**Glass laser drilling gantry machine, with operator's console**

**Who needs it**
- Small glass shops that cut holes in furniture, appliance and shower glass. Drill bits chip the edges, and every new hole size means a tool change.
- We build machines for these shops and expect to sell 40 a year.

**What it must do**
- Take flat sheets up to 750 x 1500 mm, 3 to 12 mm thick (34 kg at most). They enter at one end and leave at the other.
- Cut round holes and other outlines up to 140 mm across, anywhere on the sheet.
- Place holes within 0.2 mm, measured from two edges of the sheet.
- Move between holes at 700 mm/s or more, and feed sheets at 20 m/min or more.
- Handle sheet widths that change from order to order.
- Catch the cut-out glass and dust below the sheet. Emptying must need no tools.

**Limits**
- Machine without console, with its axes in any position: 2.0 m wide, 2.9 m long, 2.2 m high.
- 600 kg at most, without glass.
- 220 V single phase, 4.5 kW at most.

**What it must fit**
- Neighbouring tables with a conveying height of 900 ± 50 mm.
- Compressed air at 4 to 6 bar, cooling water from the site's chiller, and 60 mm extraction hoses.
- A 12-inch touch panel with VESA 75 holes.

**Surroundings and safety**
- Indoor workshop with abrasive glass dust.
- The site provides a class 4 laser enclosure. Opening its door must stop the beam at once.
- An emergency stop must halt every axis, and the cutting head must not sink when power fails.

**Design reasoning**

**What the brief means in loads**

The largest sheet weighs 333 N. With a friction coefficient of 0.5, it takes 167 N to slide it. I estimate 169 kg for everything that travels along the table, 66 kg for what crosses it and 18 kg for what moves vertically, including 2 kg for a later camera or nozzle. I design X and Y for 800 mm/s.

**Getting the beam to every hole**

1. **The gantry moves and the sheet stands still.** Under a fixed gantry, a 1500 sheet would have to travel another 1340, even with help from the scan mirrors. That makes 2840 and leaves 60 mm for end frames, buffers and covers. With a moving gantry the machine is 2615 long.

2. **Mirrors trace the hole; the axes only park.** A 254 mm lens with mirrors turning 9° each way covers 2 × 254 × 0.314 = 160 mm. The focus starts at the underside of the glass and climbs, so chips fall out below.

3. **The laser source rides on the carriage.** Left in the console, its fibre would run through drag chains of 62.5 mm radius, but it needs 100. The price is 17.6 kg of moving mass. The source stands on edge: lying flat, it would bring the swept width to 1973, only 27 short of the limit.

**Driving a wide gantry without skewing it**

4. **A rack on each side, with paired motors.** A single drive would skew the gantry. A 25 mm screw over the 1730 travel whirls at about 1000 rpm between simple bearings, yet with 20 mm lead it must turn at 2100 for 700 mm/s. Racks have no such limit.

5. **Y and X use the same kind of drive.** It is a 750 W servo motor, a 5:1 reducer and an 18 mm radius pinion: 2.39 × 5 × 0.95 / 0.018 = 630 N.
   - Y must stop within the 51 mm between end switch and buffer: 169 × 0.8² / (2 × 0.051) = 1060 N. Two drives give 1260 N rated.
   - X has 55 mm and needs 384 N. One drive gives 630 N.
   - Y's four guide blocks carry about 415 N each on average and are rated 17.8 kN; all 1658 N on one would still be under a tenth.

6. **Z is a 16 x 5 ball screw with a braked 400 W motor.** It lifts 177 N and can push 1430 N. The height limit leaves room for the motor directly above the screw, so no belt is needed.

7. **The beam is a 150 mm square extrusion in 6063.** The carriage bends it by 647 × 1298³ / (48 × 70 000 × 13.7 × 10⁶) = 0.03 mm, ribs not counted. Two dowels fix it to the right upright. Slots at the left take up the frame's width.

**Carrying glass over an open drop**

8. **Three narrow belts, not one wide one.** A full-width belt would catch slugs and beam. The lanes shift by hand on guide rails across the table and are clamped to suit the sheet.

9. **The side datum belongs to the frame.** An acetal strip on the right side beam locates the sheet sideways, so shifting a lane doesn't move that zero. The sensor that halts a sheet too far to the right sits on that beam too; on the right lane, it would come under the sheet when the lane shifts inward. The two rising stops that locate it lengthwise sit on the outer lanes, so the lanes' guide rails must lie square to Y. Six air cylinders push from the left. At 4 bar each pulls π/4 × (20² − 10²) × 0.4 = 94 N, or 565 N together against 167 N.

10. **One shaft drives all belts.** Sliding the sheet against its stops takes 167 × 0.0382 = 6.4 N m. The gear motor gives 16, which leaves 9.6 for the belts' friction on their strips.

11. **Matt hoppers take slugs and spent beam.** Their 35° slopes turn a mirrored vertical ray 70° aside, away from the lens. Each empties into a tray drawn out at the right, whose flat floor has only its matt finish to scatter the beam; how much returns to the lens must be measured before release.

**A frame that forty a year can justify**

12. **Slotted 6063 profile, not welded steel.** 80 mm steel tube with 4 mm walls weighs about 9.4 kg/m against 5.8, which adds 42 kg over 11.7 m. A weldment would also need straightening and a large mill. In this frame only the two side beams need long milling: rail and rack seats are cut in one clamping, and the land between them locates both.

**Making**
- Profiles and tapped strips: sawn, then drilled and tapped in jigs.
- Uprights, carriage and bearing plates: 6061 tooling plate, milled flat with few setups.
- Panels, hoppers, covers and console: steel sheet, laser-cut and bent, welded where closed; the console's fascia is aluminium and the end covers' inserts are acrylic. No moulds or press tools.
- Shafts, idlers, stop posts and rollers: turned or ground bar.
- Bought: guides, racks, reducers, motors, ball screw, belts, cylinders, laser, optics, screens and switchgear.

**Cables and hoses**
- Twenty-one cables leave the console through one conduit with a plug, so the console can be wheeled away.
- Two drag chains serve Y and X. Loose arches of fibre and scanner cable take up Z.
- Water runs through both chains. Air and extraction enter at the rear.

**Assembly and service**
1. Join side beams, legs and cross beams; hang the hoppers; add low rails and feet, then panels and trays.
2. Press rails and racks against their land; fit stop posts and datum strip.
3. Build the lanes on the drive shaft, which lines up their bearings, and lower them in as one set. Then screw the entry sensor to the right side beam.
4. Fit uprights and beam, run the gantry end to end, then tighten the left cap. Set the pinion mesh with the slotted drive plates.
5. Add carriage, Z unit, optics, laser and covers; plug in the console.
6. In service, pull the trays by hand, tension belts at the lane noses and reach the console's wiring by door and hatch.

**Check against the brief**
- Sheet 750 x 1500: reach met. The lens travels 800 x 1627 between end switches, plus the mirrors' field. For 3 to 12 mm glass the focus needs Z from 25 to 36, within its -30 to 170; cutting trials must show that 140 W gets through 12. Holes anywhere: **partly missed**, because the left lane can't clear every place near the sheet's left edge. The pushers must move to a carrier of their own beside the sheet, for which room has to be found.
- Outlines of 140: met, 160.
- Position within 0.2: to be tested. Reducer play of 5 arcmin adds 0.026 mm; beam sag of 0.03 mainly shifts the focus. Rack pitch, squareness, the beam's tilt and twist, and lens errors have still to be added up.
- Speeds: met, 800 mm/s (motors at 2120 of 3000 rpm) against 700, and 93 rpm × 0.24 m = 22 m/min against 20.
- Changing widths: met from about 430 mm up, by shifting lanes. For narrower sheets the lanes can't come close enough together for the pushers to reach the edge. Does the buyer cut any?
- Waste: **partly missed**. Trays empty by hand. The throats are 160 mm wide and the trays 151 inside, so a 140 cut-out lies flat; throats of 140 would leave 131, and it would have to be lifted out from above first. The end stops hold a full-length sheet with its tail just over the front hopper's edge; 120 mm nearer the entry, its last 120 mm would lie over no hopper. Cut-outs can't reach a hopper above the middle cross beam and its covered guide rail, a strip of 95 mm. Holes there need a shield and cleaning by hand. A matt ridge that folds as the lanes shift, still to be worked out, must shed cut-outs off the middle beam.
- Size: met, 1805 x 2615 x 1929 of 2000 x 2900 x 2200. The optical head passes the right end cover at full X travel.
- Mass: 520 kg estimated, of 600; to be weighed.
- Power: shafts take 2.85 kW and the laser 0.72, leaving 0.93 for losses and controls; to be measured.
- Conveying height: met, 912 within 850 to 950.
- Air, hoses and VESA 75: met; the pushers manage with 4 bar, the spigots are 60 and the pod's holes 75 apart. Water: whether the 8 mm hoses pass enough for the laser's 580 W has to be worked out from the chiller's pressure.
- Enclosure and stop: **partly missed**. The safety relay opens the laser interlock and orders a quick stop at once, then removes drive torque after 0.2 s, and the brake holds Z against 0.14 N m. To be tested. The 5/2 valves send the air cylinders home instead of halting them; closed-centre valves must replace them.
- Glass dust: not shown. Guide blocks are sealed, but racks and ball screw lie open and the console's air inlet is unfiltered; they need covers and a filter mat.

**Weak spots**
- A hole above a lane means shifting that lane first. The left lane carries the pushers, whose 30 mm stroke ties it to the sheet's left edge, so part of the strip above it and its cylinders can't be freed.
- The shock absorbers take 30 J. The gantry brings 27 J to each, but rated motor thrust over the 12 mm stroke adds 7.6 J, so torque must be off by then. The relay's 0.2 s is too late, since the 51 mm pass in 0.064 s: larger absorbers must replace them on both axes, rated with a margin above 27 + 3 × 7.6 = 50 J, peak thrust included, and higher still if their stroke is longer. Their bodies, usually M20 or thicker, need new seats, as the uprights' edges are only 20 mm wide.
- Z must not run onto its upper buffer at peak torque. From the end switch on, 10 mm before the buffer, the drive is set to 0.25 N m at most: 0.25 × 2π × 0.9 / 0.005 = 283 N, which still holds the 177 N and leaves 106 N for the buffer.
- The console has no outriggers. With brakes on, a push of about 100 N at the top of the screen may tip it; to be tested. It must get outriggers with the castors at their ends, their reach worked out from its weighed mass. The model that follows has none of the changes still called for here and above; all of them hold up its release.

design.py (build123d, millimetres) builds the pieces and their assembly, and ends with product, the parts list, where each made piece names the folder of its shop programs. Its other words: bodies: what moves as one, the first standing still; joins: how the copies of a body hold; joints: a tree, each at 0 in the pose drawn; stops: copies that meet at the end of a range; couples: gears, screws, belts and cables; cables: drawn only; order: each copy with the way it comes from, and how far; show: about six seconds of the product at work; slings: cloth or cord fast to two bodies; carries: the load of its use; yearly: how many are made in a year; spec: the ratings, loads, sizes and flows of such a product; drives: what moves each axis; tools: tool points with their payload. Part 1 of 6:

FILE: design.py
"""Glass laser drilling machine: belt table, rack-driven gantry, scan head on a ball-screw slide, and its console."""

import math
from collections import defaultdict
from functools import cache
from itertools import accumulate

from build123d import *


# ---------------------------------------------------------------- standards
PITCH = {3: 0.5, 4: 0.7, 5: 0.8, 6: 1, 8: 1.25, 10: 1.5, 12: 1, 14: 1.5, 16: 2, 18: 1, 20: 1.5, 22: 1, 85: 1}  # M12, M14 and M18 upward are fine threads
CLEAR = {3: 3.4, 4: 4.5, 5: 5.5, 6: 6.6, 8: 9, 10: 11}  # ISO 273 medium
CLINCH = {3: (4.2, 6.3, 1.5), 4: (5.4, 7.9, 2), 5: (6.4, 8.7, 2)}  # self-clinching nuts: shank and hole, body, its height
SINK = {4: 8, 5: 10, 6: 11, 8: 15}  # counterbores for ISO 4762 heads
LEAD_IN, SLIP, PILOT_PLAY = 0.5, 0.02, 0.05  # chamfers at fits; how much smaller a shaft is than its bearing, a spigot than its bore
PRESS = 0.02  # interference of the outer rings that are pressed against a shoulder, and of the dowels
DOWEL = 6  # ISO 2338 m6
DOWEL_SEAT = DOWEL - PRESS  # reamed, in the piece that keeps the dowel
DOWEL_DEEP, DOWEL_PLAY = 12, 1  # in the beam; the second dowel of a pair has this much room each way in its slot
THIN, THICK, BRACKET = 1.5, 2, 3  # covers, console, brackets

# slotted profile, 40 series with groove 8
CELL = 40
BIG = 2 * CELL
GROOVE, LIP, GROOVE_DEEP, CORE = 8.2, 4.5, 12.2, 6.8
PORT_THREAD = 24  # M8 in the cores
KEY_HOLE = 6.5  # a hexagon key reaches the screw heads in the grooves through these
STRIP_W, STRIP_T = 13, 6  # tapped steel strip in a groove

# profile rails: width, height, screw, counterbore, its depth; blocks: height, width, length, holes along, holes across
RAIL_20, BLOCK_20 = (20, 17.5, 5, 9.5, 8.5), (30, 44, 77.5, 36, 32)
RAIL_15, BLOCK_15 = (15, 15, 4, 7.5, 5.3), (28, 34, 61.4, 26, 26)
RAIL_PITCH = 60
RAIL_CLAMP, CLAMP_HOLES, CLAMP_SCREW_Z = (24, 60), 7.5, 14.5  # length and width; as high as a block

# rack and pinion
MODULE, PINION_TEETH, REDUCTION = 1.5, 24, 5
TOOTH = math.pi * MODULE
PINION_R = MODULE * PINION_TEETH / 2
RACK_W, RACK_BACK, RACK_HOLE, RACK_STEP = 20, 18.5, 10.5, 125  # back and holes lie behind the pitch line
RACK_SUNK = 5.5  # the heads fill their holes, so the Y end switches see steel all along the rack
SERVO_750 = (80, 70, 90, 19, 35, 130, 5)  # flange, pilot, bolt circle, shaft, its length, body, screw
SERVO_400 = (60, 50, 70, 14, 30, 130, 4)  # with brake
REDUCER_L, REDUCER_FLANGE, REDUCER_PILOT, REDUCER_CIRCLE, REDUCER_SHAFT = 95, 90, 68, 100, 16
DRIVE_PLATE = (100, 150, 12)
DRIVE_SLOTS = [(x, y) for x in (-35, 35) for y in (-60, 60)]
MESH_PLAY = 2  # the drive plate shifts this far each way to set the mesh
ABSORBER_D, ABSORBER_L, ABSORBER_STROKE, ABSORBER_CAP = 14, 50, 12, 5  # the buffers of X and Y

# ---------------------------------------------------------------- base
WIDTH, LENGTH = 1080, 2060  # over the legs
SIDE_X = WIDTH / 2
LEG_X = SIDE_X - CELL
LEG_Y = (CELL, LENGTH / 2, LENGTH - CELL)
FOOT_Z, FOOT_T = 50, 16
LEG_Z, LEG_TOP = FOOT_Z + FOOT_T, 815
OVERHANG = 85  # of the side beams
SIDE_L = LENGTH + 2 * OVERHANG
SEAT = 1  # milled off their outer faces; the land that stays between rail and rack is the shoulder of both
SEAT_X = SIDE_X - SEAT
SPAN, BAY = WIDTH - 2 * BIG, (LENGTH - 3 * BIG) / 2
CROSS_Z, LOW_Z = 712, 170  # middles of the cross beams and of the low rails
BAY_Y = (BIG + BAY / 2, LENGTH - BIG - BAY / 2)
PANEL_BACK, PANEL_GAP, PANEL_SCREW = 5, 1, 25  # behind the frame's face, round the edge, screws from the edge
PANEL_FACE = SIDE_X - PANEL_BACK + THIN
PANEL_FOLD = 20  # stiffens the upper and lower edge
SIDE_PANEL = (BAY - 2 * PANEL_GAP, LEG_TOP - LOW_Z - CELL / 2 - 2 * PANEL_GAP)
END_PANEL = (SPAN - 2 * PANEL_GAP, CROSS_Z - CELL - LOW_Z - CELL / 2 - 2 * PANEL_GAP)
SIDE_PANEL_Z = LOW_Z + CELL / 2 + PANEL_GAP + SIDE_PANEL[1] / 2
END_PANEL_Z = LOW_Z + CELL / 2 + PANEL_GAP + END_PANEL[1] / 2
WINDOW, WINDOW_Z = (810, 310), 400
LOCKER = (830, 350, 255)  # the open compartment behind the window: width, height, depth
VENT_D, VENT_STEP, VENT_GRID = 7, 15, (5, 12)
LOCKER_VENTS, PANEL_VENTS = ((62, 415), (182, 415)), ((240, 340), (360, 340))  # y, z
HOPPER_W, HOPPER_TOP, HOPPER_KNEE, HOPPER_SLOPE, HOPPER_SCREW_X = SPAN - 10, 750, 718, 35, 350  # one under each bay
THROAT, LEDGE, TRAY_PLAY = 160, 18, 3  # where the hopper's slopes end; the chip tray slides on its ledges
TRAY, TRAY_Z = (PANEL_FACE + HOPPER_W / 2, THROAT - 2 * TRAY_PLAY, 50), 320
DUCT_D, DUCT_WALL, SPIGOT_L, DUCT_X, DUCT_Z = 60, 2, 60, 120, (250, 410)  # dust extraction; the front bay's hose leaves below the other
AIR_X, AIR_Z, HUB_X, VALVE_X, FOOT_SCREW = -380, 287, (-260, -145), -30, 45  # air filter, sensor hubs and valves on the middle rail
WATER_X = (330, 370)  # flow and return of the laser's cooling water
EARTH_X, EARTH_AT, TROUGH_EARTH = (60, 85, 110), (200, -250), (570, 1130)  # earth points on the middle rail, the backplate and the Y trough
TOOTHED = 0.7  # a toothed washer, pressed flat
GRIP_T = 12  # cable entry frame at the base's end of the conduit
CONDUIT_Y, CONDUIT_Z, CONDUIT_W, CONDUIT_H, CONDUIT_SCREW = 796, 320, 70, 46, 32
PORT, PORT_SLOT, DUCT_PORT, GEAR_PORT = (20, 20, 10), (82, 40, 10), (70, 70, 35), (76, 40, 5)  # holes with a grommet: width, height, radius
GROMMET_LIP = 2.5
CABLE_SLOT_Y = 925  # the cables leave the base for the Y chain

# ---------------------------------------------------------------- conveyor
LANE_X = (-305, 40, 385)
LANE_Z, LANE_FROM, LANE_TO = 881, -60, 2185
SHIFT_RAIL_Y, SHIFT_RAIL_L = (LEG_Y[0] + 20, LEG_Y[1] + 20, LEG_Y[2] - 20), 900
POST_Z = CROSS_Z + CELL + BLOCK_20[0]
POST_W, POST_T, POST_FOOT, POST_HEEL, POST_BLOCK, POST_CLAMP, POST_SCREW = 70, 10, 65, -60, 10, -45, 22
AXIS_Z, IDLER_Y, SHAFT_Y = 871, -112, 2238
BELT_PITCH, BELT_W, PULLEY_TEETH = 10, 25, 24  # T10
PULLEY_R = BELT_PITCH * PULLEY_TEETH / (2 * math.pi)
LAND_R, BELT_R, FLANGE_R = PULLEY_R - 1, 41, 40
LANE_PLATE_T = 10
IDLER_PLATE_SCREWS, HEAD_PLATE_SCREWS = (72, 112), (-78, -148)  # from the pulley's axis
IDLER_NOSE, AXLE_D, AXLE_PLAY = 52, 15, 10
GUARD = (30, -46, 34)  # round the idler: how far back, its floor, its top
IDLER_BEARING, SHAFT_BEARING = (15, 32, 9), (20, 32, 7)  # 6002 and 6804
IDLER_W, IDLER_FLANGE, IDLER_BORE = 34, 3, 28
IDLER_SPACER = (AXLE_D + 0.2, 19, (CELL - IDLER_W) / 2)  # bore, outside, length
SHAFT_D, SHAFT_FROM, SHAFT_TO, KEY_W, KEYWAY = 20, -555, 425, 6, 3.5  # DIN 6885
KEY_L, KEY_PLAY, HUB_FLOAT = 36, 0.05, 0.4  # keys and pulleys slide along the shaft with their lanes
SHAFT_SCREW = -88  # holds the shaft in the gear motor
GEAR_PLATE_SCREWS, GEAR_PLATE_PLAY = [(y, z) for y in (-183, -138) for z in (-36, 4)], 1  # slots let the gear motor follow the shaft
GEAR_CIRCLE = 75
EYE_D, EYE_Z = 18, 850  # sheet sensors and their brackets
NEAR_EYE, FAR_EYE = (22, -30), (45, 190)  # out from the lane's plate, along from the pulley's axis
NEAR_EYE_SCREWS, FAR_EYE_SCREWS = (-38, -20), (30, 48)
EYE_SCREW_Z = -22
ENTRY_EYE, ENTRY_EYE_Y, ENTRY_EYE_SCREWS, ENTRY_SCREW_Z = (22, 0), -20, (-18, 18), LEG_TOP + CELL / 2 - AXIS_Z  # on the right side beam's lower groove
STATION_Y, STATION_EYES, STATION_EYE_OUT, STATION_SCREWS = 1495, (-75, 75), 22, (-30, 30)  # the sheet slows at the first and is at the stops over the second
STRIP_STOP = (39, 44)
PUSHER_Y, STROKE = (310, 580, 850, 1150, 1325, 1500), 30  # on the left lane
CYLINDER_EAR, CYLINDER_PLATE, CYLINDER_TAPS, CYLINDER_PORTS = 40, (70, 82), 18, (16, 52)
CYLINDER_SWITCH = (22, -18, 34)  # where the lead of its two reed switches leaves
ARM = (97, 56, 12)
ROLLER_D, ROLLER_H, ROLLER_X, ROLLER_PIN = 50, 20, 57, 8
ROLLER_INSIDE = (ROLLER_PIN + 0.1, 14, 15.7)  # bore, recess for the screw's head, length of the hub
STOP_Y, STOP_OUT, STOP_Z, STOP_T, STOP_PAD = 1595, 30, 795, 6, (30, 26, 16, 13)  # retracting end stops; the pad's size, floor and recess
DATUM, DATUM_Y, DATUM_GAP, DATUM_RAMP = (12, 60, 1400), 920, 20, 60  # the strip on the right side beam that the sheet is pushed against
DATUM_X, DATUM_Z, DATUM_SCREW_Z = SPAN / 2 - DATUM_GAP - DATUM[0], 893, LEG_TOP + 60
DATUM_STEP, DATUM_SCREWS = 200, 7
GLASS, GLASS_Y = (790, 1150, 6), 30
GLASS_X = DATUM_X - GLASS[0] / 2

# ---------------------------------------------------------------- gantry
Y_RAIL_Z, Y_RACK_Z = LEG_TOP + 60, LEG_TOP + 20
Y_RAIL_L, Y_RAIL_Y = 2156, LENGTH / 2
DRIVE_Y, DRIVE_Z = 843, Y_RACK_Z - RACK_HOLE - PINION_R
Y_BLOCKS = (660, 980)
UPRIGHT_X, PLATE_T = SEAT_X + BLOCK_20[0], 20
UPRIGHT_LOW, UPRIGHT_TOP, UPRIGHT_FRONT, UPRIGHT_BACK, TOE_Y, HEEL_Y = 725, 1155, 735, 940, 628, 1012
PEG_D, PEG_L, PEG_Y = 32, 48, (-66, LENGTH + 66)  # the stop posts at the four corners
PEG_HOLE, PEG_PLAY, PEG_SPIGOT, PEG_THREAD = 18, 0.1, 77, 18  # each passes through its side beam
PEG_WASHER = (8.4, 23, 4)  # DIN 6340
Y_BUFFER = 23  # stands out of the upright's toe and heel
Y_RANGE = (PEG_Y[0] + PEG_D / 2 + Y_BUFFER - TOE_Y, PEG_Y[1] - PEG_D / 2 - Y_BUFFER - HEEL_Y)
Y_RACK_TEETH, Y_RACK_Y = 375, DRIVE_Y + sum(Y_RANGE) / 2
BEAM_Y, BEAM_Z, BEAM, BEAM_L = 745, UPRIGHT_TOP + PLATE_T, 150, 1456
BEAM_TOP = BEAM_Z + BEAM
BEAM_WALL, BEAM_RIB = 7, 5
WEB_W, WEB_T = 140, 15
WEB_Y = (BEAM_Y + THIN + WEB_T / 2, UPRIGHT_BACK - WEB_T / 2)
WEB_SCREW_Z = (765, 960, 1110)
CAP_X, CAP_SCREW, CAP_ROWS = UPRIGHT_X + 80, 40, (30, 125)  # the plate under each end of the beam; rows from the beam's front
CAP_PLAY = 2  # only the right cap is dowelled; the left one takes up the frame's width in its slots
SWITCH_HOLE, Y_SWITCH = 12.5, 70  # end switches before and behind the pinion, which leave the rack 51 before the buffers
END_X, END_COVER_SCREWS = BEAM_L / 2 + CAP_PLAY + 0.5, [(760, 895), (760, 995)]
END_COVER = [(END_X, 735), (800, 735), (865, 790), (865, 1302), (END_X, 1339)]  # x, z
INSERT, INSERT_X, INSERT_Z = (50, 512, 3), 813, 1036
INSERT_TAPE = (48, 504, 0.5)  # elastic foam tape, on which the acrylic can grow against the steel
NOSE_X, NOSE_W = UPRIGHT_X + PLATE_T + 1, 139
NOSE = [(-2, 1152), (-146, 1012), (-146, 843), (-106, 810), (-2, 810)]  # before the front web, z
NOSE_ANGLE, NOSE_SCREW_Z, NOSE_SCREWS, NOSE_ANGLE_SCREWS = (40, 4, 100), 985, (-30, 35), (25, 25)
X_RAIL_L, X_RACK_TEETH = 1420, 300
FRONT_RAIL_Z, TOP_RAIL_Y, X_RACK_Y, FLAG_Y = BEAM_Z + 15, BEAM_Y + 30, BEAM_Y + 117, BEAM_Y + 138
X_DRIVE_Y = X_RACK_Y - RACK_HOLE - PINION_R
X_STOP, X_STOP_X, X_STOP_Y, X_STOP_SCREWS, X_BUFFER, X_BUFFER_Z = (50, 50, 47), 585, BEAM_Y + 72, 15, 30, 35
FLAG_X, FLAG_L, FLAG_SCREW = 508, 76, 22  # they hold the X end switches on from 55 before the buffers to the end of their stroke
BEAM_EARTH_X, BACK_SCREW_Z = (660, 620), BEAM_TOP - 12  # on the beam's back
CHAIN_W, CHAIN_H, CHAIN_R, CHAIN_SCREW, CHAIN_TONGUE, CHAIN_END = 80, 40, 62.5, 33, 6, 18
LOOM_R = CHAIN_R - 4.5  # the middle of the cables clears the end brackets' tongues
CABLE_SLOT_Z = UPRIGHT_LOW - CHAIN_H / 2 - CHAIN_R - LOOM_R
Y_CHAIN_X, Y_CHAIN_FIXED, Y_CHAIN_LOOP = 670, 1037, 1500
X_CHAIN_Y, X_CHAIN_LOOP = BEAM_Y + 205, -468
Y_TROUGH, X_TROUGH = (180, 45, 1080), (105, 45, 1400)  # width, height, length
X_TROUGH_SCREWS = (-600, -200, 200, 600)

# ---------------------------------------------------------------- carriage and slide
HEAD_X = -89 * TOOTH  # parked on a whole tooth, on its home switch
CARRIAGE_W, X_BLOCK = 176, 48
BACK_Y, SADDLE_Z = BEAM_Y - BLOCK_20[0], BEAM_TOP + BLOCK_20[0]
COLUMN_Z, COLUMN_H, COLUMN_T = 1160, 530, 30
COLUMN_TOP, COLUMN_FACE = COLUMN_Z + COLUMN_H, BACK_Y - COLUMN_T
CHANNEL_W, CHANNEL_DEEP, CHANNEL_Z = 70, 16, 1280
SADDLE_L, SADDLE_SIDE_SCREWS, SADDLE_FRONT_SCREW, X_SWITCH, CABLE_WINDOW = 280, (20, 135, 195), 45, 70, 50
GUSSET_T, GUSSET_L, GUSSET_SCREW_Z = 12, 245, (1420, 1500, 1580)
X_RANGE = [s * (X_STOP_X - X_BUFFER - CARRIAGE_W / 2 - GUSSET_T) - HEAD_X for s in (-1, 1)]
HUB_AT, HUB_SCREW, SADDLE_EARTH = (-52, 235), 22, (-22, 268)  # sensor hub and earth point on the saddle
Z_RANGE = (-30, 170)
Z_RAIL_X, Z_RAIL_Z, Z_RAIL_L, Z_BLOCKS = 62, 1450, 460, (1290, 1470)
SLIDE_Y, SLIDE_Z, SLIDE = COLUMN_FACE - BLOCK_15[0], 1170, (196, 335, 16)
SCREW_Y, SCREW_D, SCREW_LEAD, SCREW_L, SCREW_TOP = SLIDE_Y + 22, 16, 5, 300, 1614
HOUSING_W, HOUSING_FRONT, HOUSING_SCREW = 64, 19, 24  # bearing and nut housings
FIXED_BEARING, FLOATING_BEARING = (12, 28, 8), (10, 26, 8)  # 7001 pair and 6000
BEARING_SPACER = (FIXED_BEARING[0] + 0.1, 17, 7)
FIXED_H, FLOATING_H, CAP_T, CAP_HOLES = 19, 18, 5, 14
CAP_GAP = 0.5  # the bearing pair stands this far out of its seat, so that the cap clamps the outer rings
FIXED_SEAT = 2 * FIXED_BEARING[2] - CAP_GAP
NUT_Z, NUT_H, NUT_D, NUT_CIRCLE, NUT_ROWS = 1354, 40, 28, 38, (10, 30)
Z_SWITCH_Z = NUT_Z + NUT_H + Z_RANGE[1]  # flush in the channel's floor; the ball nut passes it 10 before the buffer
MOTOR_PLATE_T, MOTOR_PLATE_FRONT, MOTOR_PLATE_SCREW, Z_BUFFER_X = 15, 41, 50, 60
OPTICS_Y, OPTICS_T = SLIDE_Y - SLIDE[2], 12
OPTICS_Z = 1312  # the laser beam's height
OPTICS_SCREWS, OPTICS_DOWELS = [(x, z) for x in (-35, 35) for z in (-30, 30)], [(0, -30), (0, 30)]
SCANNER = (118, 95, 90)
LENS_Y, MIRROR_STEP, LENS_THREAD, LENS_D, LENS_L = 580, 16, 85, 115, 89
LENS_WORK, SWING = 290, 9  # from the lens to its focus; the mirrors' turn each way, for a field of 160
MOUNT_T, MOUNT_BORE, MOUNT_SCREW, SCANNER_SCREWS = 16, 30, 37, [(y, z) for y in (-24, 24) for z in (-22, 22)]
TUBE_D, TUBE_L, TUBE_INSIDE = 40, 80, (22, 8, 12)  # bore, length of the spigot, depth of the socket
OUTPUT_X, OUTPUT = SCANNER[0] / 2 + MOUNT_T + TUBE_L, (330, 66, 194)  # the laser's optical head
OUTPUT_Z, OUTPUT_SCREWS = -47, [(x, z) for x in (110, 300) for z in (-105, 105)]
FIBRE_D, FIBRE_R, CLIP_H, CLIP_SCREW = 6, 100, 12, 11  # the delivery fibre, its least bend, and its clips
FIBRE_X, FIBRE_Z, FIBRE_ARCH = CARRIAGE_W / 2 + GUSSET_T + CLIP_H, 1200, 1640  # beside the hood, behind the optics plate, and the top of its arch
FIBRE_IN = (OUTPUT[0] - 7, OPTICS_T + CLIP_H, 50)  # it enters the head's collar from below
SLIDE_CLIPS, GUSSET_CLIP = [(FIBRE_X, 1335, True), (240, FIBRE_Z, False), (360, FIBRE_Z, False)], (880, 1480)  # x, z, upright; y, z
GUIDE, GUIDE_X, GUIDE_Z, GUIDE_SCREWS = (44, 30, 20), -76, 1410, [(-12, -9.5), (12, 9.5)]
GUIDE_GROOVE = (7, 13.5)  # squeezes the scanner's two cables against the slide
LASER, LASER_Y, LASER_Z, LASER_GAP = (125, 430, 410), 580, 1377, 68
LASER_SEAM, LASER_LID_SCREWS = 80, (70, 5)  # the lid's edge from the carriage's side; pitch and number of its screws
WATER_PORTS = [(-40, 170), (-85, 170)]  # on the laser's back
SPACER_D, SPACER_THREAD, SPACER_STUD = 30, 17, (11, 3, 6.2)  # the M8 stud's length, its relief and neck
LASER_SCREWS = [(y, z) for y in (730, 905) for z in (1425, 1565)]
HOOD_Z, HOOD_TOP = 1605, 1845
HOOD = [(1040, HOOD_Z), (1040, 1745), (935, HOOD_TOP), (645, HOOD_TOP), (622, 1820), (622, HOOD_Z)]  # y, z
HOOD_SCREWS, BEACON_Y = [(730, 1650), (850, 1650)], 735

# ---------------------------------------------------------------- console, from the floor under the middle of its front
CONSOLE_X, CONSOLE_Y = -1660, 30
CONSOLE_W, CONSOLE_D, CONSOLE_LOW, KNEE_Z, DECK_Z = 690, 460, 70, 1020, 1030
TILT, DESK_L, DESK_T, NECK = 25, 590, 100, 170  # the screen's slope: lean, length, thickness, and where its back meets the deck
KNEE_R, CROWN_R = 200, 20
FASCIA_T, PANE_GAP = 3, 1.5
SCREEN, SCREEN_RIM, SCREEN_S = (456, 254), 20, 427
MONITOR_STUDS = [(x, y) for x in (-241, 241) for y in (-120, 120)]
BUTTON_X, BUTTON_ROWS, BUTTON_HOLE = (-187, -70, -12, 46, 104), (245, 183), 22.3  # IEC 60947-5-1, 22 mm
BUZZER, USB = (205, 250), [(x, 143) for x in (120, 168, 216)]
HATCH, HATCH_S, HATCH_RIM = (600, 290), 370, 20
POD, POD_S, POD_SCREEN, POD_BEZEL, VESA = (295, 255, 60), 440, (236, 168), (266, 206), 75
POD_FOOT, POD_SCREWS = 2 * THICK, [(s, depth) for s in (-105, 105) for depth in (14, 46)]
DRAWER_Z, DRAWER_OUT, DRAWER_TRAVEL, DRAWER_SLOT = 885, 190, 230, (612, 66)
RUNNER_X, RUNNER_Y, RUNNER_T, RUNNER_L, RUNNER_SCREWS = 304, 155, 12.7, 300, (-115, 115)
KEYBOARD_TRAY, HANDLE_SCREW = (2 * (RUNNER_X - RUNNER_T), 320, 50), 40
DOOR, DOOR_Z, DOOR_OPEN, DOORWAY = (CONSOLE_W, 673, 24), 412, 25, (620, 615)
HINGE_Z, HINGE_PIN, HINGE_SCREWS = (220, 660), 5, (14, 28)
LATCH_X, LATCH_Z, LATCH_PLAY = 290, 430, 0.8
CASTORS = [(x, y) for x in (-305, 305) for y in (28, 425)]
CASTOR_D, CASTOR_W, CASTOR_TRAIL = 50, 18, 22
FAN, FAN_SCREW, FAN_VENT, FANS = 120, 52.5, 11, ((200, 650), (345, 650))  # y, z on the right cheek
ISOLATOR, SWITCH_BLOCK = (120, 300), (56, 74, 60)
EARTH_Z, SHELL_EARTH_Y, DOOR_EARTH_X = 420, (120, 200), -255  # studs on the left cheek and in the door
BACKPLATE, BACKPLATE_Z, BACKPLATE_FOOT = (550, 580, 22), 410, 25  # with all that it carries
PORT_X, MAINS_X, INTERLOCK_X, MAINS_Z, GLAND_HOLE = 222, -200, -120, 97, 20.5
SOCKET, PLUG, PLUG_NOSE, SOCKET_SCREW, PLUG_SCREW = (112, 86, 20), (86, 78, 50), (72, 36, 8), 36, 50  # the conduit unplugs from the console
DRIVE_X, INVERTER_X, COMPUTER_X, UNIT_ROW = (-230, -160, -90, -20), 65, 190, 175
SERVO_DRIVE, INVERTER, COMPUTER, LASER_SUPPLY = (55, 160, 170), (72, 160, 130), (130, 160, 60), (215, 110, 50)
LASER_SUPPLY_AT = (90, 270)  # on the console's floor
BOARD_AT, BOARD, BOARD_HOLES = (80, -215), (110, 80, 1.6), (50, 35)
WIRE_DUCT, WIRE_DUCT_X, DUCT_ROWS, DUCT_SLOT = (440, 40, 60), -50, (50, -120), 20
DIN_SIZES = {  # width, height, depth
    "Breaker": (72, 85, 75), "Mains filter": (50, 95, 80), "Contactor": (45, 80, 90), "Drive breaker": (18, 85, 75), "Fuse row": (25, 72, 55), "Safety relay": (45, 100, 115),
    "Laser breaker": (36, 85, 75), "Terminal row": (62, 55, 50), "Control supply": (60, 105, 115), "Scanner supply": (40, 105, 100), "PLC": (110, 90, 80)}
DIN_LEFT, DIN_GAP, CARRIER_SCREW = -270, 2, 25  # the screws of rails and ducts lie this far from their ends
DIN_RAILS = {  # EN 60715 top hat 35 x 7.5: length, row, and what it carries from left to right
    "Top-hat rail": (480, -30, ["Breaker", "Mains filter", *["Contactor"] * 2, *["Drive breaker"] * 4, "Fuse row", "Safety relay", "Laser breaker", "Terminal row"]),
    "Short top-hat rail": (240, -215, ["Control supply", "Scanner supply", "PLC"])}
DIN_UNITS = {rail: [(name, (DIN_LEFT + end - DIN_SIZES[name][0] / 2, y)) for name, end in zip(names, accumulate(DIN_SIZES[name][0] + DIN_GAP for name in names))]
             for rail, (_, y, names) in DIN_RAILS.items()}

# ---------------------------------------------------------------- modelling helpers
X, Y, Z = Vector(1, 0, 0), Vector(0, 1, 0), Vector(0, 0, 1)
CUT = Mode.SUBTRACT


def at(origin, x=X, z=Z):
    return Location(Plane(origin, x_dir=x, z_dir=z))


def facing(points, out=Z):
    """A place at each point, with its z along out."""
    return [at(p, Y if abs(out.X) > 0.9 else X, out) for p in points]


def level(points, z):
    return [(x, y, z) for x, y in points]


def corners(x, y, about=(0, 0)):
    return [(about[0] + i * x, about[1] + j * y) for i in (-1, 1) for j in (-1, 1)]


def diagonal(circle):
    """Four holes on a bolt circle, at 45 degrees."""
    return corners(circle / 8 ** 0.5, circle / 8 ** 0.5)


def row(step, count):
    return [step * (k - (count - 1) / 2) for k in range(count)]


def rail_holes(length):
    return row(RAIL_PITCH, int((length - 14) // RAIL_PITCH) + 1)


def rack_holes(teeth):
    return row(RACK_STEP, int((teeth * TOOTH - 30) // RACK_STEP) + 1)


def block_holes(size, about, upright=False):
    along, across = size[3] / 2, size[4] / 2
    return corners(across, along, about) if upright else corners(along, across, about)


def block(x0, x1, y0, y1, z0, z1, mode=Mode.ADD):
    with Locations((min(x0, x1), min(y0, y1), min(z0, z1))):
        Box(abs(x1 - x0), abs(y1 - y0), abs(z1 - z0), align=Align.MIN, mode=mode)


def boss(d, height, points=((0, 0, 0),), out=Z):
    with Locations(*facing(points, out)):
        Cylinder(d / 2, height, align=(Align.CENTER, Align.CENTER, Align.MIN))


def drill(d, depth, points=((0, 0, 0),), out=Z):
    """Holes into a face that looks along out."""
    with Locations(*facing(points, out)):
        Cylinder(d / 2, depth, align=(Align.CENTER, Align.CENTER, Align.MAX), mode=CUT)


def tap(size, depth, points, out=Z):
    """Blind threads, drilled three pitches deeper."""
    drill(size, depth, points, out)
    drill(size - PITCH[size], depth + 3 * PITCH[size], points, out)


def counterbore(size, depth, sunk, points, out=Z):
    drill(CLEAR[size], depth, points, out)
    drill(SINK[size], sunk, points, out)


def seat(d, depth, point, out=Z):
    """A bore that fits, with its lead-in."""
    drill(d, depth, [point], out)
    with Locations(*facing([point], out)):
        Cone(d / 2 - LEAD_IN, d / 2 + LEAD_IN, 2 * LEAD_IN, align=(Align.CENTER, Align.CENTER, Align.MAX), mode=CUT)


def dowel_holes(depth, first, second, out=Z):
    """A reamed hole locates on the first dowel; a slot that points at it clocks on the second."""
    drill(DOWEL, depth, [first], out)
    with BuildSketch(mode=Mode.PRIVATE) as slot:
        SlotCenterToCenter(2 * DOWEL_PLAY, DOWEL + SLIP)
    extrude(at(second, Vector(second) - Vector(first), out) * slot.sketch, -depth, mode=CUT)


def rounded(points, radii, closed=False):
    """Lines through the points, with an arc at each corner that has a radius."""
    points, edges = [Vector(p) for p in points], []
    ring = [points[-1], *points, points[0]] if closed else points
    ends = []
    for before, corner, after, r in zip(ring, ring[1:], ring[2:], radii):
        a, b = (before - corner).normalized(), (after - corner).normalized()
        half = math.radians(a.get_angle(b)) / 2
        start, end = corner + a * (r / math.tan(half)), corner + b * (r / math.tan(half))
        ends += [start, end]
        if r:
            edges.append(Edge.make_three_point_arc(start, corner + (a + b).normalized() * (r / math.sin(half) - r), end))
    ends = [ends[-1], *ends[:-1]] if closed else [points[0], *ends, points[-1]]
    return edges + [Edge.make_line(a, b) for a, b in zip(ends[::2], ends[1::2]) if (a - b).length > 1e-6]


def outline(points, radii=0):
    """A closed sketch with rounded corners."""
    with BuildSketch() as sketch:
        make_face(rounded(points, radii if isinstance(radii, (list, tuple)) else [radii] * len(points), closed=True))
    return sketch.sketch


def band(points, radii, near, far):
    """The sketch between two lines that run near and far to the left of a rounded path."""
    points = [Vector(p) for p in points]
    left = [Z.cross(b - a).normalized() for a, b in zip(points, points[1:])]
    mitres = [left[0], *[(a + b) / (1 + a.dot(b)) for a, b in zip(left, left[1:])], left[-1]]
    turns = [math.copysign(1, a.cross(b).Z) for a, b in zip(left, left[1:])]
    sides = [[p + m * d for p, m in zip(points, mitres)] for d in (near, far)]
    rounds = [[r - turn * d for r, turn in zip(radii, turns)] for d in (near, far)]
    return outline(sides[0] + sides[1][::-1], [0, *rounds[0], 0, 0, *rounds[1][::-1], 0])


def folded(points, t, radii=None):
    """Section of bent sheet, which lies to the left of the points; the inside radius is one thickness."""
    return band(points, radii or [2 * t] * (len(points) - 2), 0, t)


def astride(sketch, half, mode=Mode.ADD):
    """Extrudes a sketch equally far to both sides."""
    extrude(Pos(sketch.faces()[0].normal_at() * -half) * sketch, 2 * half, mode=mode)


def pan(width, height, depth, t):
    """A sheet on z = 0 with four flanges bent up."""
    for plane, across, along in ((Plane.XZ, width, height), (Plane.YZ, height, width)):
        astride(plane * folded([(-across / 2, depth), (-across / 2, 0), (across / 2, 0), (across / 2, depth)], t), along / 2 - 2 * t)


def slab(width, height, r=0, about=(0, 0)):
    (x0, y0), _, _, (x1, y1) = corners(width / 2, height / 2, about)
    return outline([(x0, y0), (x1, y0), (x1, y1), (x0, y1)], r)


def turned(points):
    """Revolves a half section of (radius, z) about z."""
    revolve(Plane.XZ * outline(points), Axis.Z)


def vents(middles):
    return [(x + u, y + v) for x, y in middles for u in row(VENT_STEP, VENT_GRID[0]) for v in row(VENT_STEP, VENT_GRID[1])]


# ================================================================ base
@cache
def profile_section(size):
    """Slotted profile of one cell or of two by two."""
    half, cells = size / 2, row(CELL, size // CELL)
    groove = [(GROOVE / 2, 1), (GROOVE / 2, -LIP), (10, -LIP), (10, -7.3), (5.1, -GROOVE_DEEP)]
    groove += [(-x, y) for x, y in groove[::-1]]
    with BuildSketch() as section:
        RectangleRounded(size, size, 3)
        with PolarLocations(0, 4):
            for cell in cells:
                Polygon(*[(cell + x, half + y) for x, y in groove[::-1]], align=None, mode=CUT)
        with Locations(*[(x, y) for x in cells for y in cells]):
            Circle(CORE / 2, mode=CUT)
        with GridLocations(size - 10.4, size - 10.4, 2, 2):
            Rectangle(5.2, 5.2, mode=CUT)
        if size == BIG:
            with PolarLocations(0, 4):
                Polygon((12.5, 0), (12.5, 26.2), (7.2, 31.5), (7.2, 36), (-7.2, 36), (-7.2, 31.5), (-12.5, 26.2), (-12.5, 0), align=None, mode=CUT)
    return section.sketch


def tapped_profile(size, length):
    cores = corners(CELL / 2, CELL / 2) if size == BIG else [(0, 0)]
    extrude(profile_section(size), length)
    drill(8, PORT_THREAD, level(cores, length))
    drill(8, PORT_THREAD, level(cores, 0), -Z)


LEG_KEY_HOLES = [([(CELL, y, z - LEG_Z) for y in (-20, 20) for z in (CROSS_Z - 20, CROSS_Z + 20, LOW_Z)], X), ([(x, CELL, LOW_Z - LEG_Z) for x in (-20, 20)], Y)]
SIDE_KEY_HOLES = [(x, CELL, OVERHANG + z) for y in LEG_Y for x, z in corners(20, 20, (0, y))]
SIDE_PEG_HOLES = [(CELL - SEAT, LEG_TOP + CELL - Y_RAIL_Z, OVERHANG + y) for y in PEG_Y]
LAND = [LEG_TOP + CELL - z for z in (Y_RAIL_Z - RAIL_20[0] / 2, Y_RACK_Z - RACK_HOLE + RACK_BACK)]


def make_leg():
    with BuildPart() as leg:
        tapped_profile(BIG, LEG_TOP - LEG_Z)
        for points, out in LEG_KEY_HOLES:
            drill(KEY_HOLE, BIG, points, out)
    return leg.part


def make_side_beam():
    """Along z, with y downward and its outer face toward +x; the left one is turned end for end."""
    with BuildPart() as beam:
        extrude(profile_section(BIG), SIDE_L)
        block(CELL - SEAT, CELL, -CELL, CELL, 0, SIDE_L, CUT)
        block(CELL - SEAT, CELL, *LAND, (SIDE_L - Y_RAIL_L) / 2, (SIDE_L + Y_RAIL_L) / 2)
        drill(KEY_HOLE, BIG, SIDE_KEY_HOLES, Y)
        drill(PEG_HOLE, BIG, SIDE_PEG_HOLES, X)
    return beam.part


def make_stop_post():
    """Its spigot takes the buffer's blow in shear; a screw from inside the frame draws it onto the seat."""
    r, spigot = PEG_D / 2, (PEG_HOLE - PEG_PLAY) / 2
    with BuildPart() as post:
        turned([(0, -PEG_SPIGOT), (spigot - 1, -PEG_SPIGOT), (spigot, 1 - PEG_SPIGOT), (spigot, 0), (r, 0), (r, PEG_L - 2), (r - 2, PEG_L), (0, PEG_L)])
        tap(8, PEG_THREAD, [(0, 0, -PEG_SPIGOT)], -Z)
    return post.part


def make_cross_beam():
    with BuildPart() as beam:
        tapped_profile(BIG, SPAN)
    return beam.part


def make_cross_rail():
    with BuildPart() as rail:
        tapped_profile(CELL, SPAN)
    return rail.part


def make_long_rail():
    with BuildPart() as rail:
        tapped_profile(CELL, BAY)
    return rail.part


def make_foot_plate():
    with BuildPart() as plate:
        extrude(slab(BIG, BIG, 3), FOOT_T)
        drill(CLEAR[8], FOOT_T, level(corners(20, 20), FOOT_T))
        drill(16, FOOT_T, [(0, 0, FOOT_T)])
    return plate.part


def nut_strip(holes):
    with BuildPart() as strip:
        block(holes[0] - 15, holes[-1] + 15, -STRIP_W / 2, STRIP_W / 2, -STRIP_T, 0)
        drill(5, STRIP_T, [(x, 0, 0) for x in holes])
    return strip.part


def make_rail_strip():
    return nut_strip(rail_holes(Y_RAIL_L))


def make_rack_strip():
    return nut_strip(rack_holes(Y_RACK_TEETH))


def make_cross_strip():
    return nut_strip(rail_holes(SHIFT_RAIL_L))


def panel_screws(size):
    return corners(size[0] / 2 - PANEL_SCREW, size[1] / 2 - PANEL_SCREW)


def panel(size):
    half, fold = size[1] / 2, THIN - PANEL_FOLD
    astride(Plane.YZ * folded([(half, fold), (half, THIN), (-half, THIN), (-half, fold)], THIN), size[0] / 2)
    drill(CLEAR[5], THIN, level(panel_screws(size), THIN))


def make_side_panel():
    with BuildPart() as sheet:
        panel(SIDE_PANEL)
    return sheet.part


def make_conduit_panel():
    x, y = BAY_Y[0] - CONDUIT_Y, CONDUIT_Z - SIDE_PANEL_Z
    with BuildPart() as sheet:
        panel(SIDE_PANEL)
        extrude(slab(CONDUIT_W - 4, CONDUIT_H - 4, 3, (x, y)), THIN, mode=CUT)
        drill(CLEAR[4], THIN, [(x, y + v, THIN) for v in (-CONDUIT_SCREW, CONDUIT_SCREW)])
    return sheet.part


def tray_panel():
    panel(SIDE_PANEL)
    extrude(slab(THROAT, TRAY[2] + 2 * TRAY_PLAY, 2, (0, TRAY_Z + TRAY[2] / 2 - SIDE_PANEL_Z)), THIN, mode=CUT)


def make_tray_panel():
    with BuildPart() as sheet:
        tray_panel()
    return sheet.part


def make_vent_panel():
    with BuildPart() as sheet:
        tray_panel()
        drill(VENT_D, THIN, level(vents([(y - BAY_Y[0], z - SIDE_PANEL_Z) for y, z in PANEL_VENTS]), THIN))
        extrude(slab(*PORT_SLOT, (CABLE_SLOT_Y - BAY_Y[0], CABLE_SLOT_Z - SIDE_PANEL_Z)), THIN, mode=CUT)
    return sheet.part


def make_front_panel():
    with BuildPart() as sheet:
        panel(END_PANEL)
        extrude(slab(*WINDOW, 2, (0, WINDOW_Z - END_PANEL_Z)), THIN, mode=CUT)
    return sheet.part


DUCT_PORTS, HOSE_PORTS = [(-DUCT_X, z - END_PANEL_Z) for z in DUCT_Z], [(-x, AIR_Z - END_PANEL_Z) for x in (AIR_X, *WATER_X)]


def make_rear_panel():
    with BuildPart() as sheet:
        panel(END_PANEL)
        drill(DUCT_PORT[0], THIN, level(DUCT_PORTS, THIN))  # extraction hoses
        drill(PORT[0], THIN, level(HOSE_PORTS, THIN))  # air and cooling water
    return sheet.part


LOCKER_PLAN = [(LOCKER[0] / 2, 0), (LOCKER[0] / 2, LOCKER[2]), (-LOCKER[0] / 2, LOCKER[2]), (-LOCKER[0] / 2, 0)]


def make_locker_wall():
    with BuildPart() as wall:
        astride(folded(LOCKER_PLAN, THIN), LOCKER[1] / 2)
        drill(VENT_D, THIN, [(LOCKER[0] / 2, y - PANEL_BACK, z - WINDOW_Z) for y, z in vents(LOCKER_VENTS)], X)
    return wall.part


def make_locker_deck():
    with BuildPart() as deck:
        extrude(outline(LOCKER_PLAN, [0, 2 * THIN, 2 * THIN, 0]), THIN)
    return deck.part


THROAT_Z = HOPPER_KNEE - (BAY - THROAT) / 2 * math.tan(math.radians(HOPPER_SLOPE))
HOPPER_SIDE = [(y, z - TRAY_Z) for y, z in ((THROAT / 2, THROAT_Z), (BAY / 2, HOPPER_KNEE), (BAY / 2, HOPPER_TOP))]


def hopper_side():
    """Slugs slide down it into the tray; its matt slope takes up the spent beam and throws none of it back at the lens."""
    section = folded([(THROAT / 2 - LEDGE, -THIN), (THROAT / 2, -THIN), *HOPPER_SIDE], THIN, [2 * THIN, THIN, 2 * THIN])
    astride(Plane.YZ * section, HOPPER_W / 2 - THIN)
    drill(CLEAR[6], THIN, [(x, BAY / 2, CROSS_Z + 20 - TRAY_Z) for x in (-HOPPER_SCREW_X, HOPPER_SCREW_X)], Y)


def make_hopper_front():
    with BuildPart() as side:
        hopper_side()
    return side.part


def make_hopper_back():
    """The dust is drawn off sideways, under the slope, where no beam reaches the hose."""
    with BuildPart() as side:
        hopper_side()
        drill(DUCT_D - 2 * DUCT_WALL, THIN, [(DUCT_X, THROAT / 2, DUCT_Z[1] - TRAY_Z)], Y)
    return side.part


def make_hopper_cheek():
    half, radii = [(THROAT / 2, TRAY[2] + TRAY_PLAY), *HOPPER_SIDE], [0, THIN, 2 * THIN, 0]
    with BuildPart() as cheek:
        astride(outline(half + [(-y, z) for y, z in half[::-1]], radii + radii[::-1]), THIN / 2)
    return cheek.part


def make_chip_tray():
    with BuildPart() as tray:
        pan(*TRAY, THIN)
        drill(CLEAR[4], THIN, [(TRAY[0] / 2, y, TRAY[2] / 2) for y in (-HANDLE_SCREW, HANDLE_SCREW)], X)
    return tray.part


def make_tray_front():
    with BuildPart() as front:
        extrude(slab(THROAT + 20, TRAY[2] + 26, 4), THICK)
        drill(CLEAR[4], THICK, [(x, 0, THICK) for x in (-HANDLE_SCREW, HANDLE_SCREW)])
    return front.part


def make_duct_spigot():
    with BuildPart() as spigot:
        boss(DUCT_D, SPIGOT_L)
        drill(DUCT_D - 2 * DUCT_WALL, SPIGOT_L, out=-Z)
    return spigot.part


def trough(size):
    """A channel along z, from its wall at x = 0."""
    width, height, length = size
    astride(folded([(0, height), (0, 0), (width, 0), (width, height)], BRACKET), length / 2)


Y_TROUGH_Y = LENGTH - Y_TROUGH[2] / 2 + 5
Y_TROUGH_SCREWS = [y + v for y in LEG_Y[1:] for v in (-20, 20)]
TROUGH_SCREW_H, CORNER_SCREW = 33, 52
SMALL_CORNER = (6, 26)  # wall and screws of the brackets under the rear long rails


def make_y_trough():
    """It lies on a bracket at each of two legs."""
    with BuildPart() as channel:
        trough(Y_TROUGH)
        drill(CLEAR[6], BRACKET, [(CORNER_SCREW, 0, Y_TROUGH_Y - y) for y in Y_TROUGH_SCREWS], -Y)
        drill(CLEAR[5], BRACKET, [(Y_CHAIN_X - SIDE_X + u, 0, Y_TROUGH_Y - Y_CHAIN_FIXED) for u in (-CHAIN_SCREW, CHAIN_SCREW)], -Y)
    return channel.part


def make_x_trough():
    with BuildPart() as channel:
        trough(X_TROUGH)
        drill(CLEAR[5], BRACKET, [(0, TROUGH_SCREW_H, x) for x in X_TROUGH_SCREWS], -X)
        drill(CLEAR[5], BRACKET, [(X_CHAIN_Y - BEAM_Y - BEAM + u, 0, 0) for u in (-CHAIN_SCREW, CHAIN_SCREW)], -Y)
        drill(13, BRACKET, [(X_TROUGH[0], TROUGH_SCREW_H, x) for x in X_TROUGH_SCREWS], X)  # for the driver
    return channel.part


# ================================================================ conveyor
def make_lane_profile():
    with BuildPart() as lane:
        extrude(profile_section(CELL), LANE_TO - LANE_FROM)
        drill(8, PORT_THREAD, [(0, 0, LANE_TO - LANE_FROM)])
    return lane.part


def make_strip_stop():
    """On the lane's far end, it keeps the belt from dragging the wear strip into the pulley."""
    with BuildPart() as stop:
        extrude(slab(*STRIP_STOP, 2, (0, -3)), BRACKET)
        drill(CLEAR[8], BRACKET, [(0, 0, BRACKET)])
    return stop.part


def post_section():
    face, back, top = -CELL / 2, -CELL / 2 - POST_T, LANE_Z + CELL / 2 - POST_Z
    return outline([(POST_HEEL, 0), (POST_FOOT, 0), (POST_FOOT, POST_T), (face, POST_T), (face, top), (back, top), (back, POST_T), (POST_HEEL, POST_T)], [1, 1, 1, 4, 1, 1, 2, 1])


POST_FOOT_SCREWS = block_holes(BLOCK_20, (POST_BLOCK, 0)) + corners(CLAMP_HOLES, CLAMP_HOLES, (POST_CLAMP, 0))


def make_lane_post():
    with BuildPart() as post:
        astride(post_section(), POST_W / 2)
        drill(CLEAR[5], POST_T, [(x, POST_T, z) for x, z in POST_FOOT_SCREWS], Y)
        drill(CLEAR[6], POST_T, [(-CELL / 2 - POST_T, LANE_Z - POST_Z, z) for z in (-POST_SCREW, POST_SCREW)], -X)
    return post.part


def make_idler_plate():
    with BuildPart() as plate:
        extrude(outline([(-IDLER_NOSE, -34), (20, -34), (60, -54), (132, -54), (132, 34), (-IDLER_NOSE, 34)], [5, 10, 10, 3, 3, 5]), LANE_PLATE_T)
        with BuildSketch():
            SlotCenterToCenter(2 * AXLE_PLAY, AXLE_D + 0.2)
        extrude(amount=LANE_PLATE_T, mode=CUT)
        drill(CLEAR[6], LANE_PLATE_T, [(x, LANE_Z - AXIS_Z, LANE_PLATE_T) for x in IDLER_PLATE_SCREWS])
        drill(5, LANE_PLATE_T, [(x, EYE_SCREW_Z, LANE_PLATE_T) for x in NEAR_EYE_SCREWS])
        drill(CLEAR[5], IDLER_NOSE - AXLE_PLAY, [(-IDLER_NOSE, 0, LANE_PLATE_T / 2)], -X)  # tensioning screw
    return plate.part


def make_idler_guard():
    """Closes the lane's nose from the front and from below; the tensioning screws bear on it."""
    (back, floor, top), front = GUARD, -IDLER_NOSE - THICK
    with BuildPart() as guard:
        astride(folded([(front, top), (front, floor), (back, floor)], THICK), CELL / 2 + LANE_PLATE_T)
        drill(CLEAR[5], THICK, [(front, 0, z) for z in row(CELL + LANE_PLATE_T, 2)], -X)
    return guard.part


def make_head_plate_left():
    with BuildPart() as plate:
        extrude(outline([(-178, -58), (-50, -58), (0, -34), (60, -34), (60, 20), (40, 37), (-178, 37)], [3, 10, 10, 5, 5, 5, 3]), LANE_PLATE_T)
        drill(28.5, LANE_PLATE_T, [(0, 0, LANE_PLATE_T)])
        seat(SHAFT_BEARING[1] - PRESS, SHAFT_BEARING[2], (0, 0, LANE_PLATE_T))
        drill(CLEAR[6], LANE_PLATE_T, [(x, LANE_Z - AXIS_Z, LANE_PLATE_T) for x in HEAD_PLATE_SCREWS])
        drill(5, LANE_PLATE_T, [(x, EYE_SCREW_Z, LANE_PLATE_T) for x in FAR_EYE_SCREWS])
    return plate.part


def make_head_plate_right():
    with BuildPart() as plate:
        add(mirror(make_head_plate_left(), Plane.YZ, mode=Mode.PRIVATE))
    return plate.part


def make_idler():
    r, half, bore, deep = LAND_R, IDLER_W / 2, (IDLER_BEARING[1] - PRESS) / 2, IDLER_BEARING[2]
    side = [(IDLER_BORE / 2, half - deep), (bore, half - deep), (bore, half - LEAD_IN), (bore + LEAD_IN, half), (FLANGE_R, half), (FLANGE_R, half - IDLER_FLANGE), (r, half - IDLER_FLANGE)]
    with BuildPart() as idler:
        turned(side + [(x, -z) for x, z in side[::-1]])
    return idler.part


AXLE_L = CELL + 2 * LANE_PLATE_T - 1  # it ends inside the plates, so it slides past the sensor's bracket


def make_idler_axle():
    with BuildPart() as axle:
        Cylinder((AXLE_D - SLIP) / 2, AXLE_L)
        chamfer(axle.edges().filter_by(GeomType.CIRCLE), LEAD_IN)
        drill(5, AXLE_D, [(AXLE_D / 2, 0, z) for z in row(CELL + LANE_PLATE_T, 2)], X)
    return axle.part


def make_idler_spacer():
    bore, d, length = IDLER_SPACER
    with BuildPart() as spacer:
        boss(d, length)
        drill(bore, length, out=-Z)
    return spacer.part


def make_drive_shaft():
    length = SHAFT_TO - SHAFT_FROM
    with BuildPart() as shaft:
        boss(SHAFT_D - SLIP, length)
        chamfer(shaft.edges().filter_by(GeomType.CIRCLE), 1)
        block(-(KEY_W + KEY_PLAY) / 2, (KEY_W + KEY_PLAY) / 2, SHAFT_D / 2 - KEYWAY, SHAFT_D, 0, length, CUT)  # one long keyway lets the lanes shift
    return shaft.part


def make_gear_plate():
    with BuildPart() as plate:
        extrude(outline([(-198, -54), (52, -54), (52, 37), (-60, 37), (-90, 24), (-198, 24)], [3, 5, 5, 10, 10, 3]), LANE_PLATE_T)
        drill(36, LANE_PLATE_T, [(0, 0, LANE_PLATE_T)])
        drill(28, LANE_PLATE_T, [(PEG_Y[1] - SHAFT_Y, Y_RAIL_Z - AXIS_Z, LANE_PLATE_T)])  # round the stop post's washer
        drill(CLEAR[6], LANE_PLATE_T, level(diagonal(GEAR_CIRCLE), LANE_PLATE_T))
        with BuildSketch():
            with Locations(*GEAR_PLATE_SCREWS):
                SlotCenterToCenter(2 * GEAR_PLATE_PLAY, CLEAR[6], rotation=90)
        extrude(amount=LANE_PLATE_T, mode=CUT)
    return plate.part

def eye_bracket(eye, screws, size=5, screw_z=EYE_SCREW_Z):
    """Screwed flat on a lane's plate or the side beam at x = 0; the shelf carries a sheet sensor. On a lane, z runs against the flow."""
    low, shelf = screw_z - 9, EYE_Z + 22 - AXIS_Z
    first, last = min(eye[1] - 16, screws[0] - 9), max(eye[1] + 16, screws[1] + 9)
    with BuildPart() as bracket:
        extrude(Plane.XY.offset(-last) * folded([(eye[0] + 14, shelf), (0, shelf), (0, low)], BRACKET), last - first)
        drill(CLEAR[size], BRACKET, [(0, screw_z, -y) for y in screws], -X)
        drill(EYE_D + 0.5, BRACKET, [(eye[0], shelf, -eye[1])], Y)
    return bracket.part


def make_near_eye_bracket():
    return eye_bracket(NEAR_EYE, NEAR_EYE_SCREWS)


def make_far_eye_bracket():
    return eye_bracket(FAR_EYE, FAR_EYE_SCREWS)


def make_entry_eye_bracket():
    return eye_bracket(ENTRY_EYE, ENTRY_EYE_SCREWS, 6, ENTRY_SCREW_Z)


def make_station_eye_bracket():
    """Screwed to the middle lane's groove, which lies on the z axis."""
    shelf = EYE_Z + 22 - LANE_Z
    with BuildPart() as bracket:
        astride(folded([(0, 12), (0, shelf - BRACKET), (STATION_EYE_OUT + 16, shelf - BRACKET)], BRACKET), STATION_EYES[1] + 16)
        drill(CLEAR[6], BRACKET, [(0, 0, z) for z in STATION_SCREWS], -X)
        drill(EYE_D + 0.5, BRACKET, [(STATION_EYE_OUT, shelf, z) for z in STATION_EYES], Y)
    return bracket.part


ARM_SCREW_X = sum(CYLINDER_PLATE) / 2


def make_pusher_arm():
    length, width, t = ARM
    with BuildPart() as arm:
        extrude(slab(length, width, 4, (5 + length / 2, 0)), t)
        counterbore(5, t, 5, [(ARM_SCREW_X, y, t) for y in (-CYLINDER_TAPS, CYLINDER_TAPS)])
        drill(6, t, [(ROLLER_X, 0, t)])
    return arm.part


def make_pusher_roller():
    r, bore, recess, hub = ROLLER_D / 2, ROLLER_INSIDE[0] / 2, ROLLER_INSIDE[1] / 2, ROLLER_INSIDE[2]
    with BuildPart() as roller:
        turned([(bore, 0), (r - 1, 0), (r, 1), (r, ROLLER_H - 1), (r - 1, ROLLER_H), (recess, ROLLER_H), (recess, hub), (bore, hub)])
    return roller.part


def make_stop_bracket():
    top = LANE_Z - STOP_Z + 16
    with BuildPart() as bracket:
        astride(folded([(0, top), (0, -STOP_T), (STOP_OUT + 22, -STOP_T)], STOP_T), CYLINDER_EAR + 12)
        drill(CLEAR[6], STOP_T, [(0, LANE_Z - STOP_Z, z) for z in (-CYLINDER_EAR, CYLINDER_EAR)], -X)
        drill(6, STOP_T, [(STOP_OUT, 0, z) for z in (-CYLINDER_EAR, CYLINDER_EAR)], Y)
    return bracket.part


def make_datum_strip():
    """Along z, with y downward; the sheet lies against its -x face, and the slanted end leads it in."""
    half, length = DATUM[0] / 2, DATUM[2]
    ramp = half * math.tan(math.radians(DATUM_RAMP))
    with BuildPart() as strip:
        astride(Plane.XZ * outline([(half, -length / 2 - ramp), (half, length / 2), (-half, length / 2), (-half, ramp - length / 2)]), DATUM[1] / 2)
        drill(CLEAR[6], DATUM[0], [(half, DATUM_Z - DATUM_SCREW_Z, z) for z in row(DATUM_STEP, DATUM_SCREWS)], X)
    return strip.part


def make_datum_spacer():
    with BuildPart() as spacer:
        Box(DATUM_GAP, CELL, CELL)
        drill(CLEAR[6], DATUM_GAP, [(DATUM_GAP / 2, 0, 0)], X)
    return spacer.part


def make_stop_pad():
    r, h, floor, recess = STOP_PAD[0] / 2, *STOP_PAD[1:]
    with BuildPart() as pad:
        turned([(CLEAR[6] / 2, 0), (r, 0), (r, h - 1), (r - 1, h), (recess / 2, h), (recess / 2, floor), (CLEAR[6] / 2, floor)])
    return pad.part


# ================================================================ gantry
def from_drive(points):
    """Places on an upright, measured from its pinion."""
    return [(y - DRIVE_Y, z - DRIVE_Z) for y, z in points]


UPRIGHT_BLOCK_SCREWS = from_drive([p for y in Y_BLOCKS for p in block_holes(BLOCK_20, (y, Y_RAIL_Z))])
UPRIGHT_WEB_SCREWS = from_drive([(y, z) for y in WEB_Y for z in WEB_SCREW_Z])


def absorber_hole(stands_out, point, out):
    tap(ABSORBER_D, ABSORBER_L + ABSORBER_STROKE + ABSORBER_CAP - stands_out + 3, [point], out)


def make_upright_right():
    shape = [(UPRIGHT_FRONT, UPRIGHT_LOW), (UPRIGHT_BACK, UPRIGHT_LOW), (HEEL_Y, 816), (HEEL_Y, 903), (HEEL_Y + Y_BUFFER, 903), (HEEL_Y + Y_BUFFER, 1030), (1005, 1085), (UPRIGHT_BACK, 1110),
             (UPRIGHT_BACK, UPRIGHT_TOP), (UPRIGHT_FRONT, UPRIGHT_TOP), (UPRIGHT_FRONT, 903), (TOE_Y, 903), (TOE_Y, 845), (UPRIGHT_FRONT, 845)]
    with BuildPart() as plate:
        extrude(outline(from_drive(shape), [3, 3, 5, 6, 3, 5, 5, 10, 0, 0, 10, 3, 3, 10]), PLATE_T)
        seat(REDUCER_PILOT + 2 * MESH_PLAY, PLATE_T, (0, 0, PLATE_T))
        counterbore(5, PLATE_T, 6, level(UPRIGHT_BLOCK_SCREWS, PLATE_T))
        counterbore(6, PLATE_T, 7, level(UPRIGHT_WEB_SCREWS, 0), -Z)
        drill(8, PLATE_T, level(DRIVE_SLOTS, PLATE_T))
        drill(SWITCH_HOLE, PLATE_T, [(x, Y_RACK_Z - DRIVE_Z + 3, PLATE_T) for x in (-Y_SWITCH, Y_SWITCH)])
        for y, out in ((TOE_Y, -X), (HEEL_Y, X)):
            absorber_hole(Y_BUFFER, (y - DRIVE_Y, Y_RAIL_Z - DRIVE_Z, PLATE_T / 2), out)
    return plate.part


def make_upright_left():
    with BuildPart() as plate:
        add(mirror(make_upright_right(), Plane.YZ, mode=Mode.PRIVATE))
    return plate.part


WEB_X = UPRIGHT_X + PLATE_T


def make_upright_web():
    """x runs outward from the upright, y up from its lower edge; the tab carries the end cover."""
    height, tab, (low, high) = UPRIGHT_TOP - UPRIGHT_LOW, END_COVER_SCREWS[0][0] - WEB_X + 15, [z - UPRIGHT_LOW for _, z in END_COVER_SCREWS]
    with BuildPart() as web:
        astride(outline([(0, 0), (WEB_W, 0), (WEB_W, low - 25), (tab, low - 25), (tab, high + 25), (WEB_W, high + 25), (WEB_W, height), (0, height)], [0, 0, 8, 5, 5, 8, 0, 0]), WEB_T / 2)
        tap(6, 15, [(0, z - UPRIGHT_LOW, 0) for z in WEB_SCREW_Z], -X)
        tap(6, 15, [(CAP_X - WEB_X + u, height, 0) for u in (-CAP_SCREW, CAP_SCREW)], Y)
        tap(5, 12, [(Y_CHAIN_X - WEB_X + u, 0, 0) for u in (-CHAIN_SCREW, CHAIN_SCREW)], -Y)
        drill(4, WEB_T, [(x - WEB_X, z - UPRIGHT_LOW, WEB_T / 2) for x, z in END_COVER_SCREWS])
        drill(5, WEB_T, [(NOSE_X + THIN + NOSE_ANGLE_SCREWS[0] - WEB_X, NOSE_SCREW_Z + v - UPRIGHT_LOW, WEB_T / 2) for v in row(2 * NOSE_ANGLE_SCREWS[1], 2)])
    return web.part


CAP_WEB_SCREWS = [(x, y - BEAM_Y) for x in (-CAP_SCREW, CAP_SCREW) for y in WEB_Y]
CAP_BEAM_SCREWS = [(x, y) for x in (-CAP_SCREW, CAP_SCREW) for y in CAP_ROWS]


def make_upright_cap():
    with BuildPart() as cap:
        block(UPRIGHT_X - CAP_X, CAP_X - UPRIGHT_X, UPRIGHT_FRONT - BEAM_Y, UPRIGHT_BACK + 3 - BEAM_Y, 0, PLATE_T)
        counterbore(6, PLATE_T, 7, level(CAP_WEB_SCREWS, PLATE_T))
        with BuildSketch():
            with Locations(*CAP_BEAM_SCREWS):
                SlotCenterToCenter(2 * CAP_PLAY, CLEAR[8])
        extrude(amount=PLATE_T, mode=CUT)
        drill(DOWEL_SEAT, PLATE_T, [(0, y, PLATE_T) for y in CAP_ROWS])
    return cap.part


def beam_voids():
    """The four cells between the crossed ribs, less the thick corners that take the screws."""
    with BuildSketch() as voids:
        with Locations((BEAM / 2, BEAM / 2 - 2.5)):
            Rectangle(BEAM - 2 * BEAM_WALL, BEAM - 2 * BEAM_WALL - 5)
        with Locations((BEAM / 2, BEAM / 2)):
            Rectangle(2 * BEAM, BEAM_RIB, rotation=45, mode=CUT)
            Rectangle(2 * BEAM, BEAM_RIB, rotation=-45, mode=CUT)
        with Locations((0, 0), (BEAM, 0)):
            Rectangle(80, 56, mode=CUT)
        with Locations((0, BEAM), (BEAM, BEAM)):
            Rectangle(84, 40, mode=CUT)
        fillet(voids.vertices(), 2)
    return voids.sketch
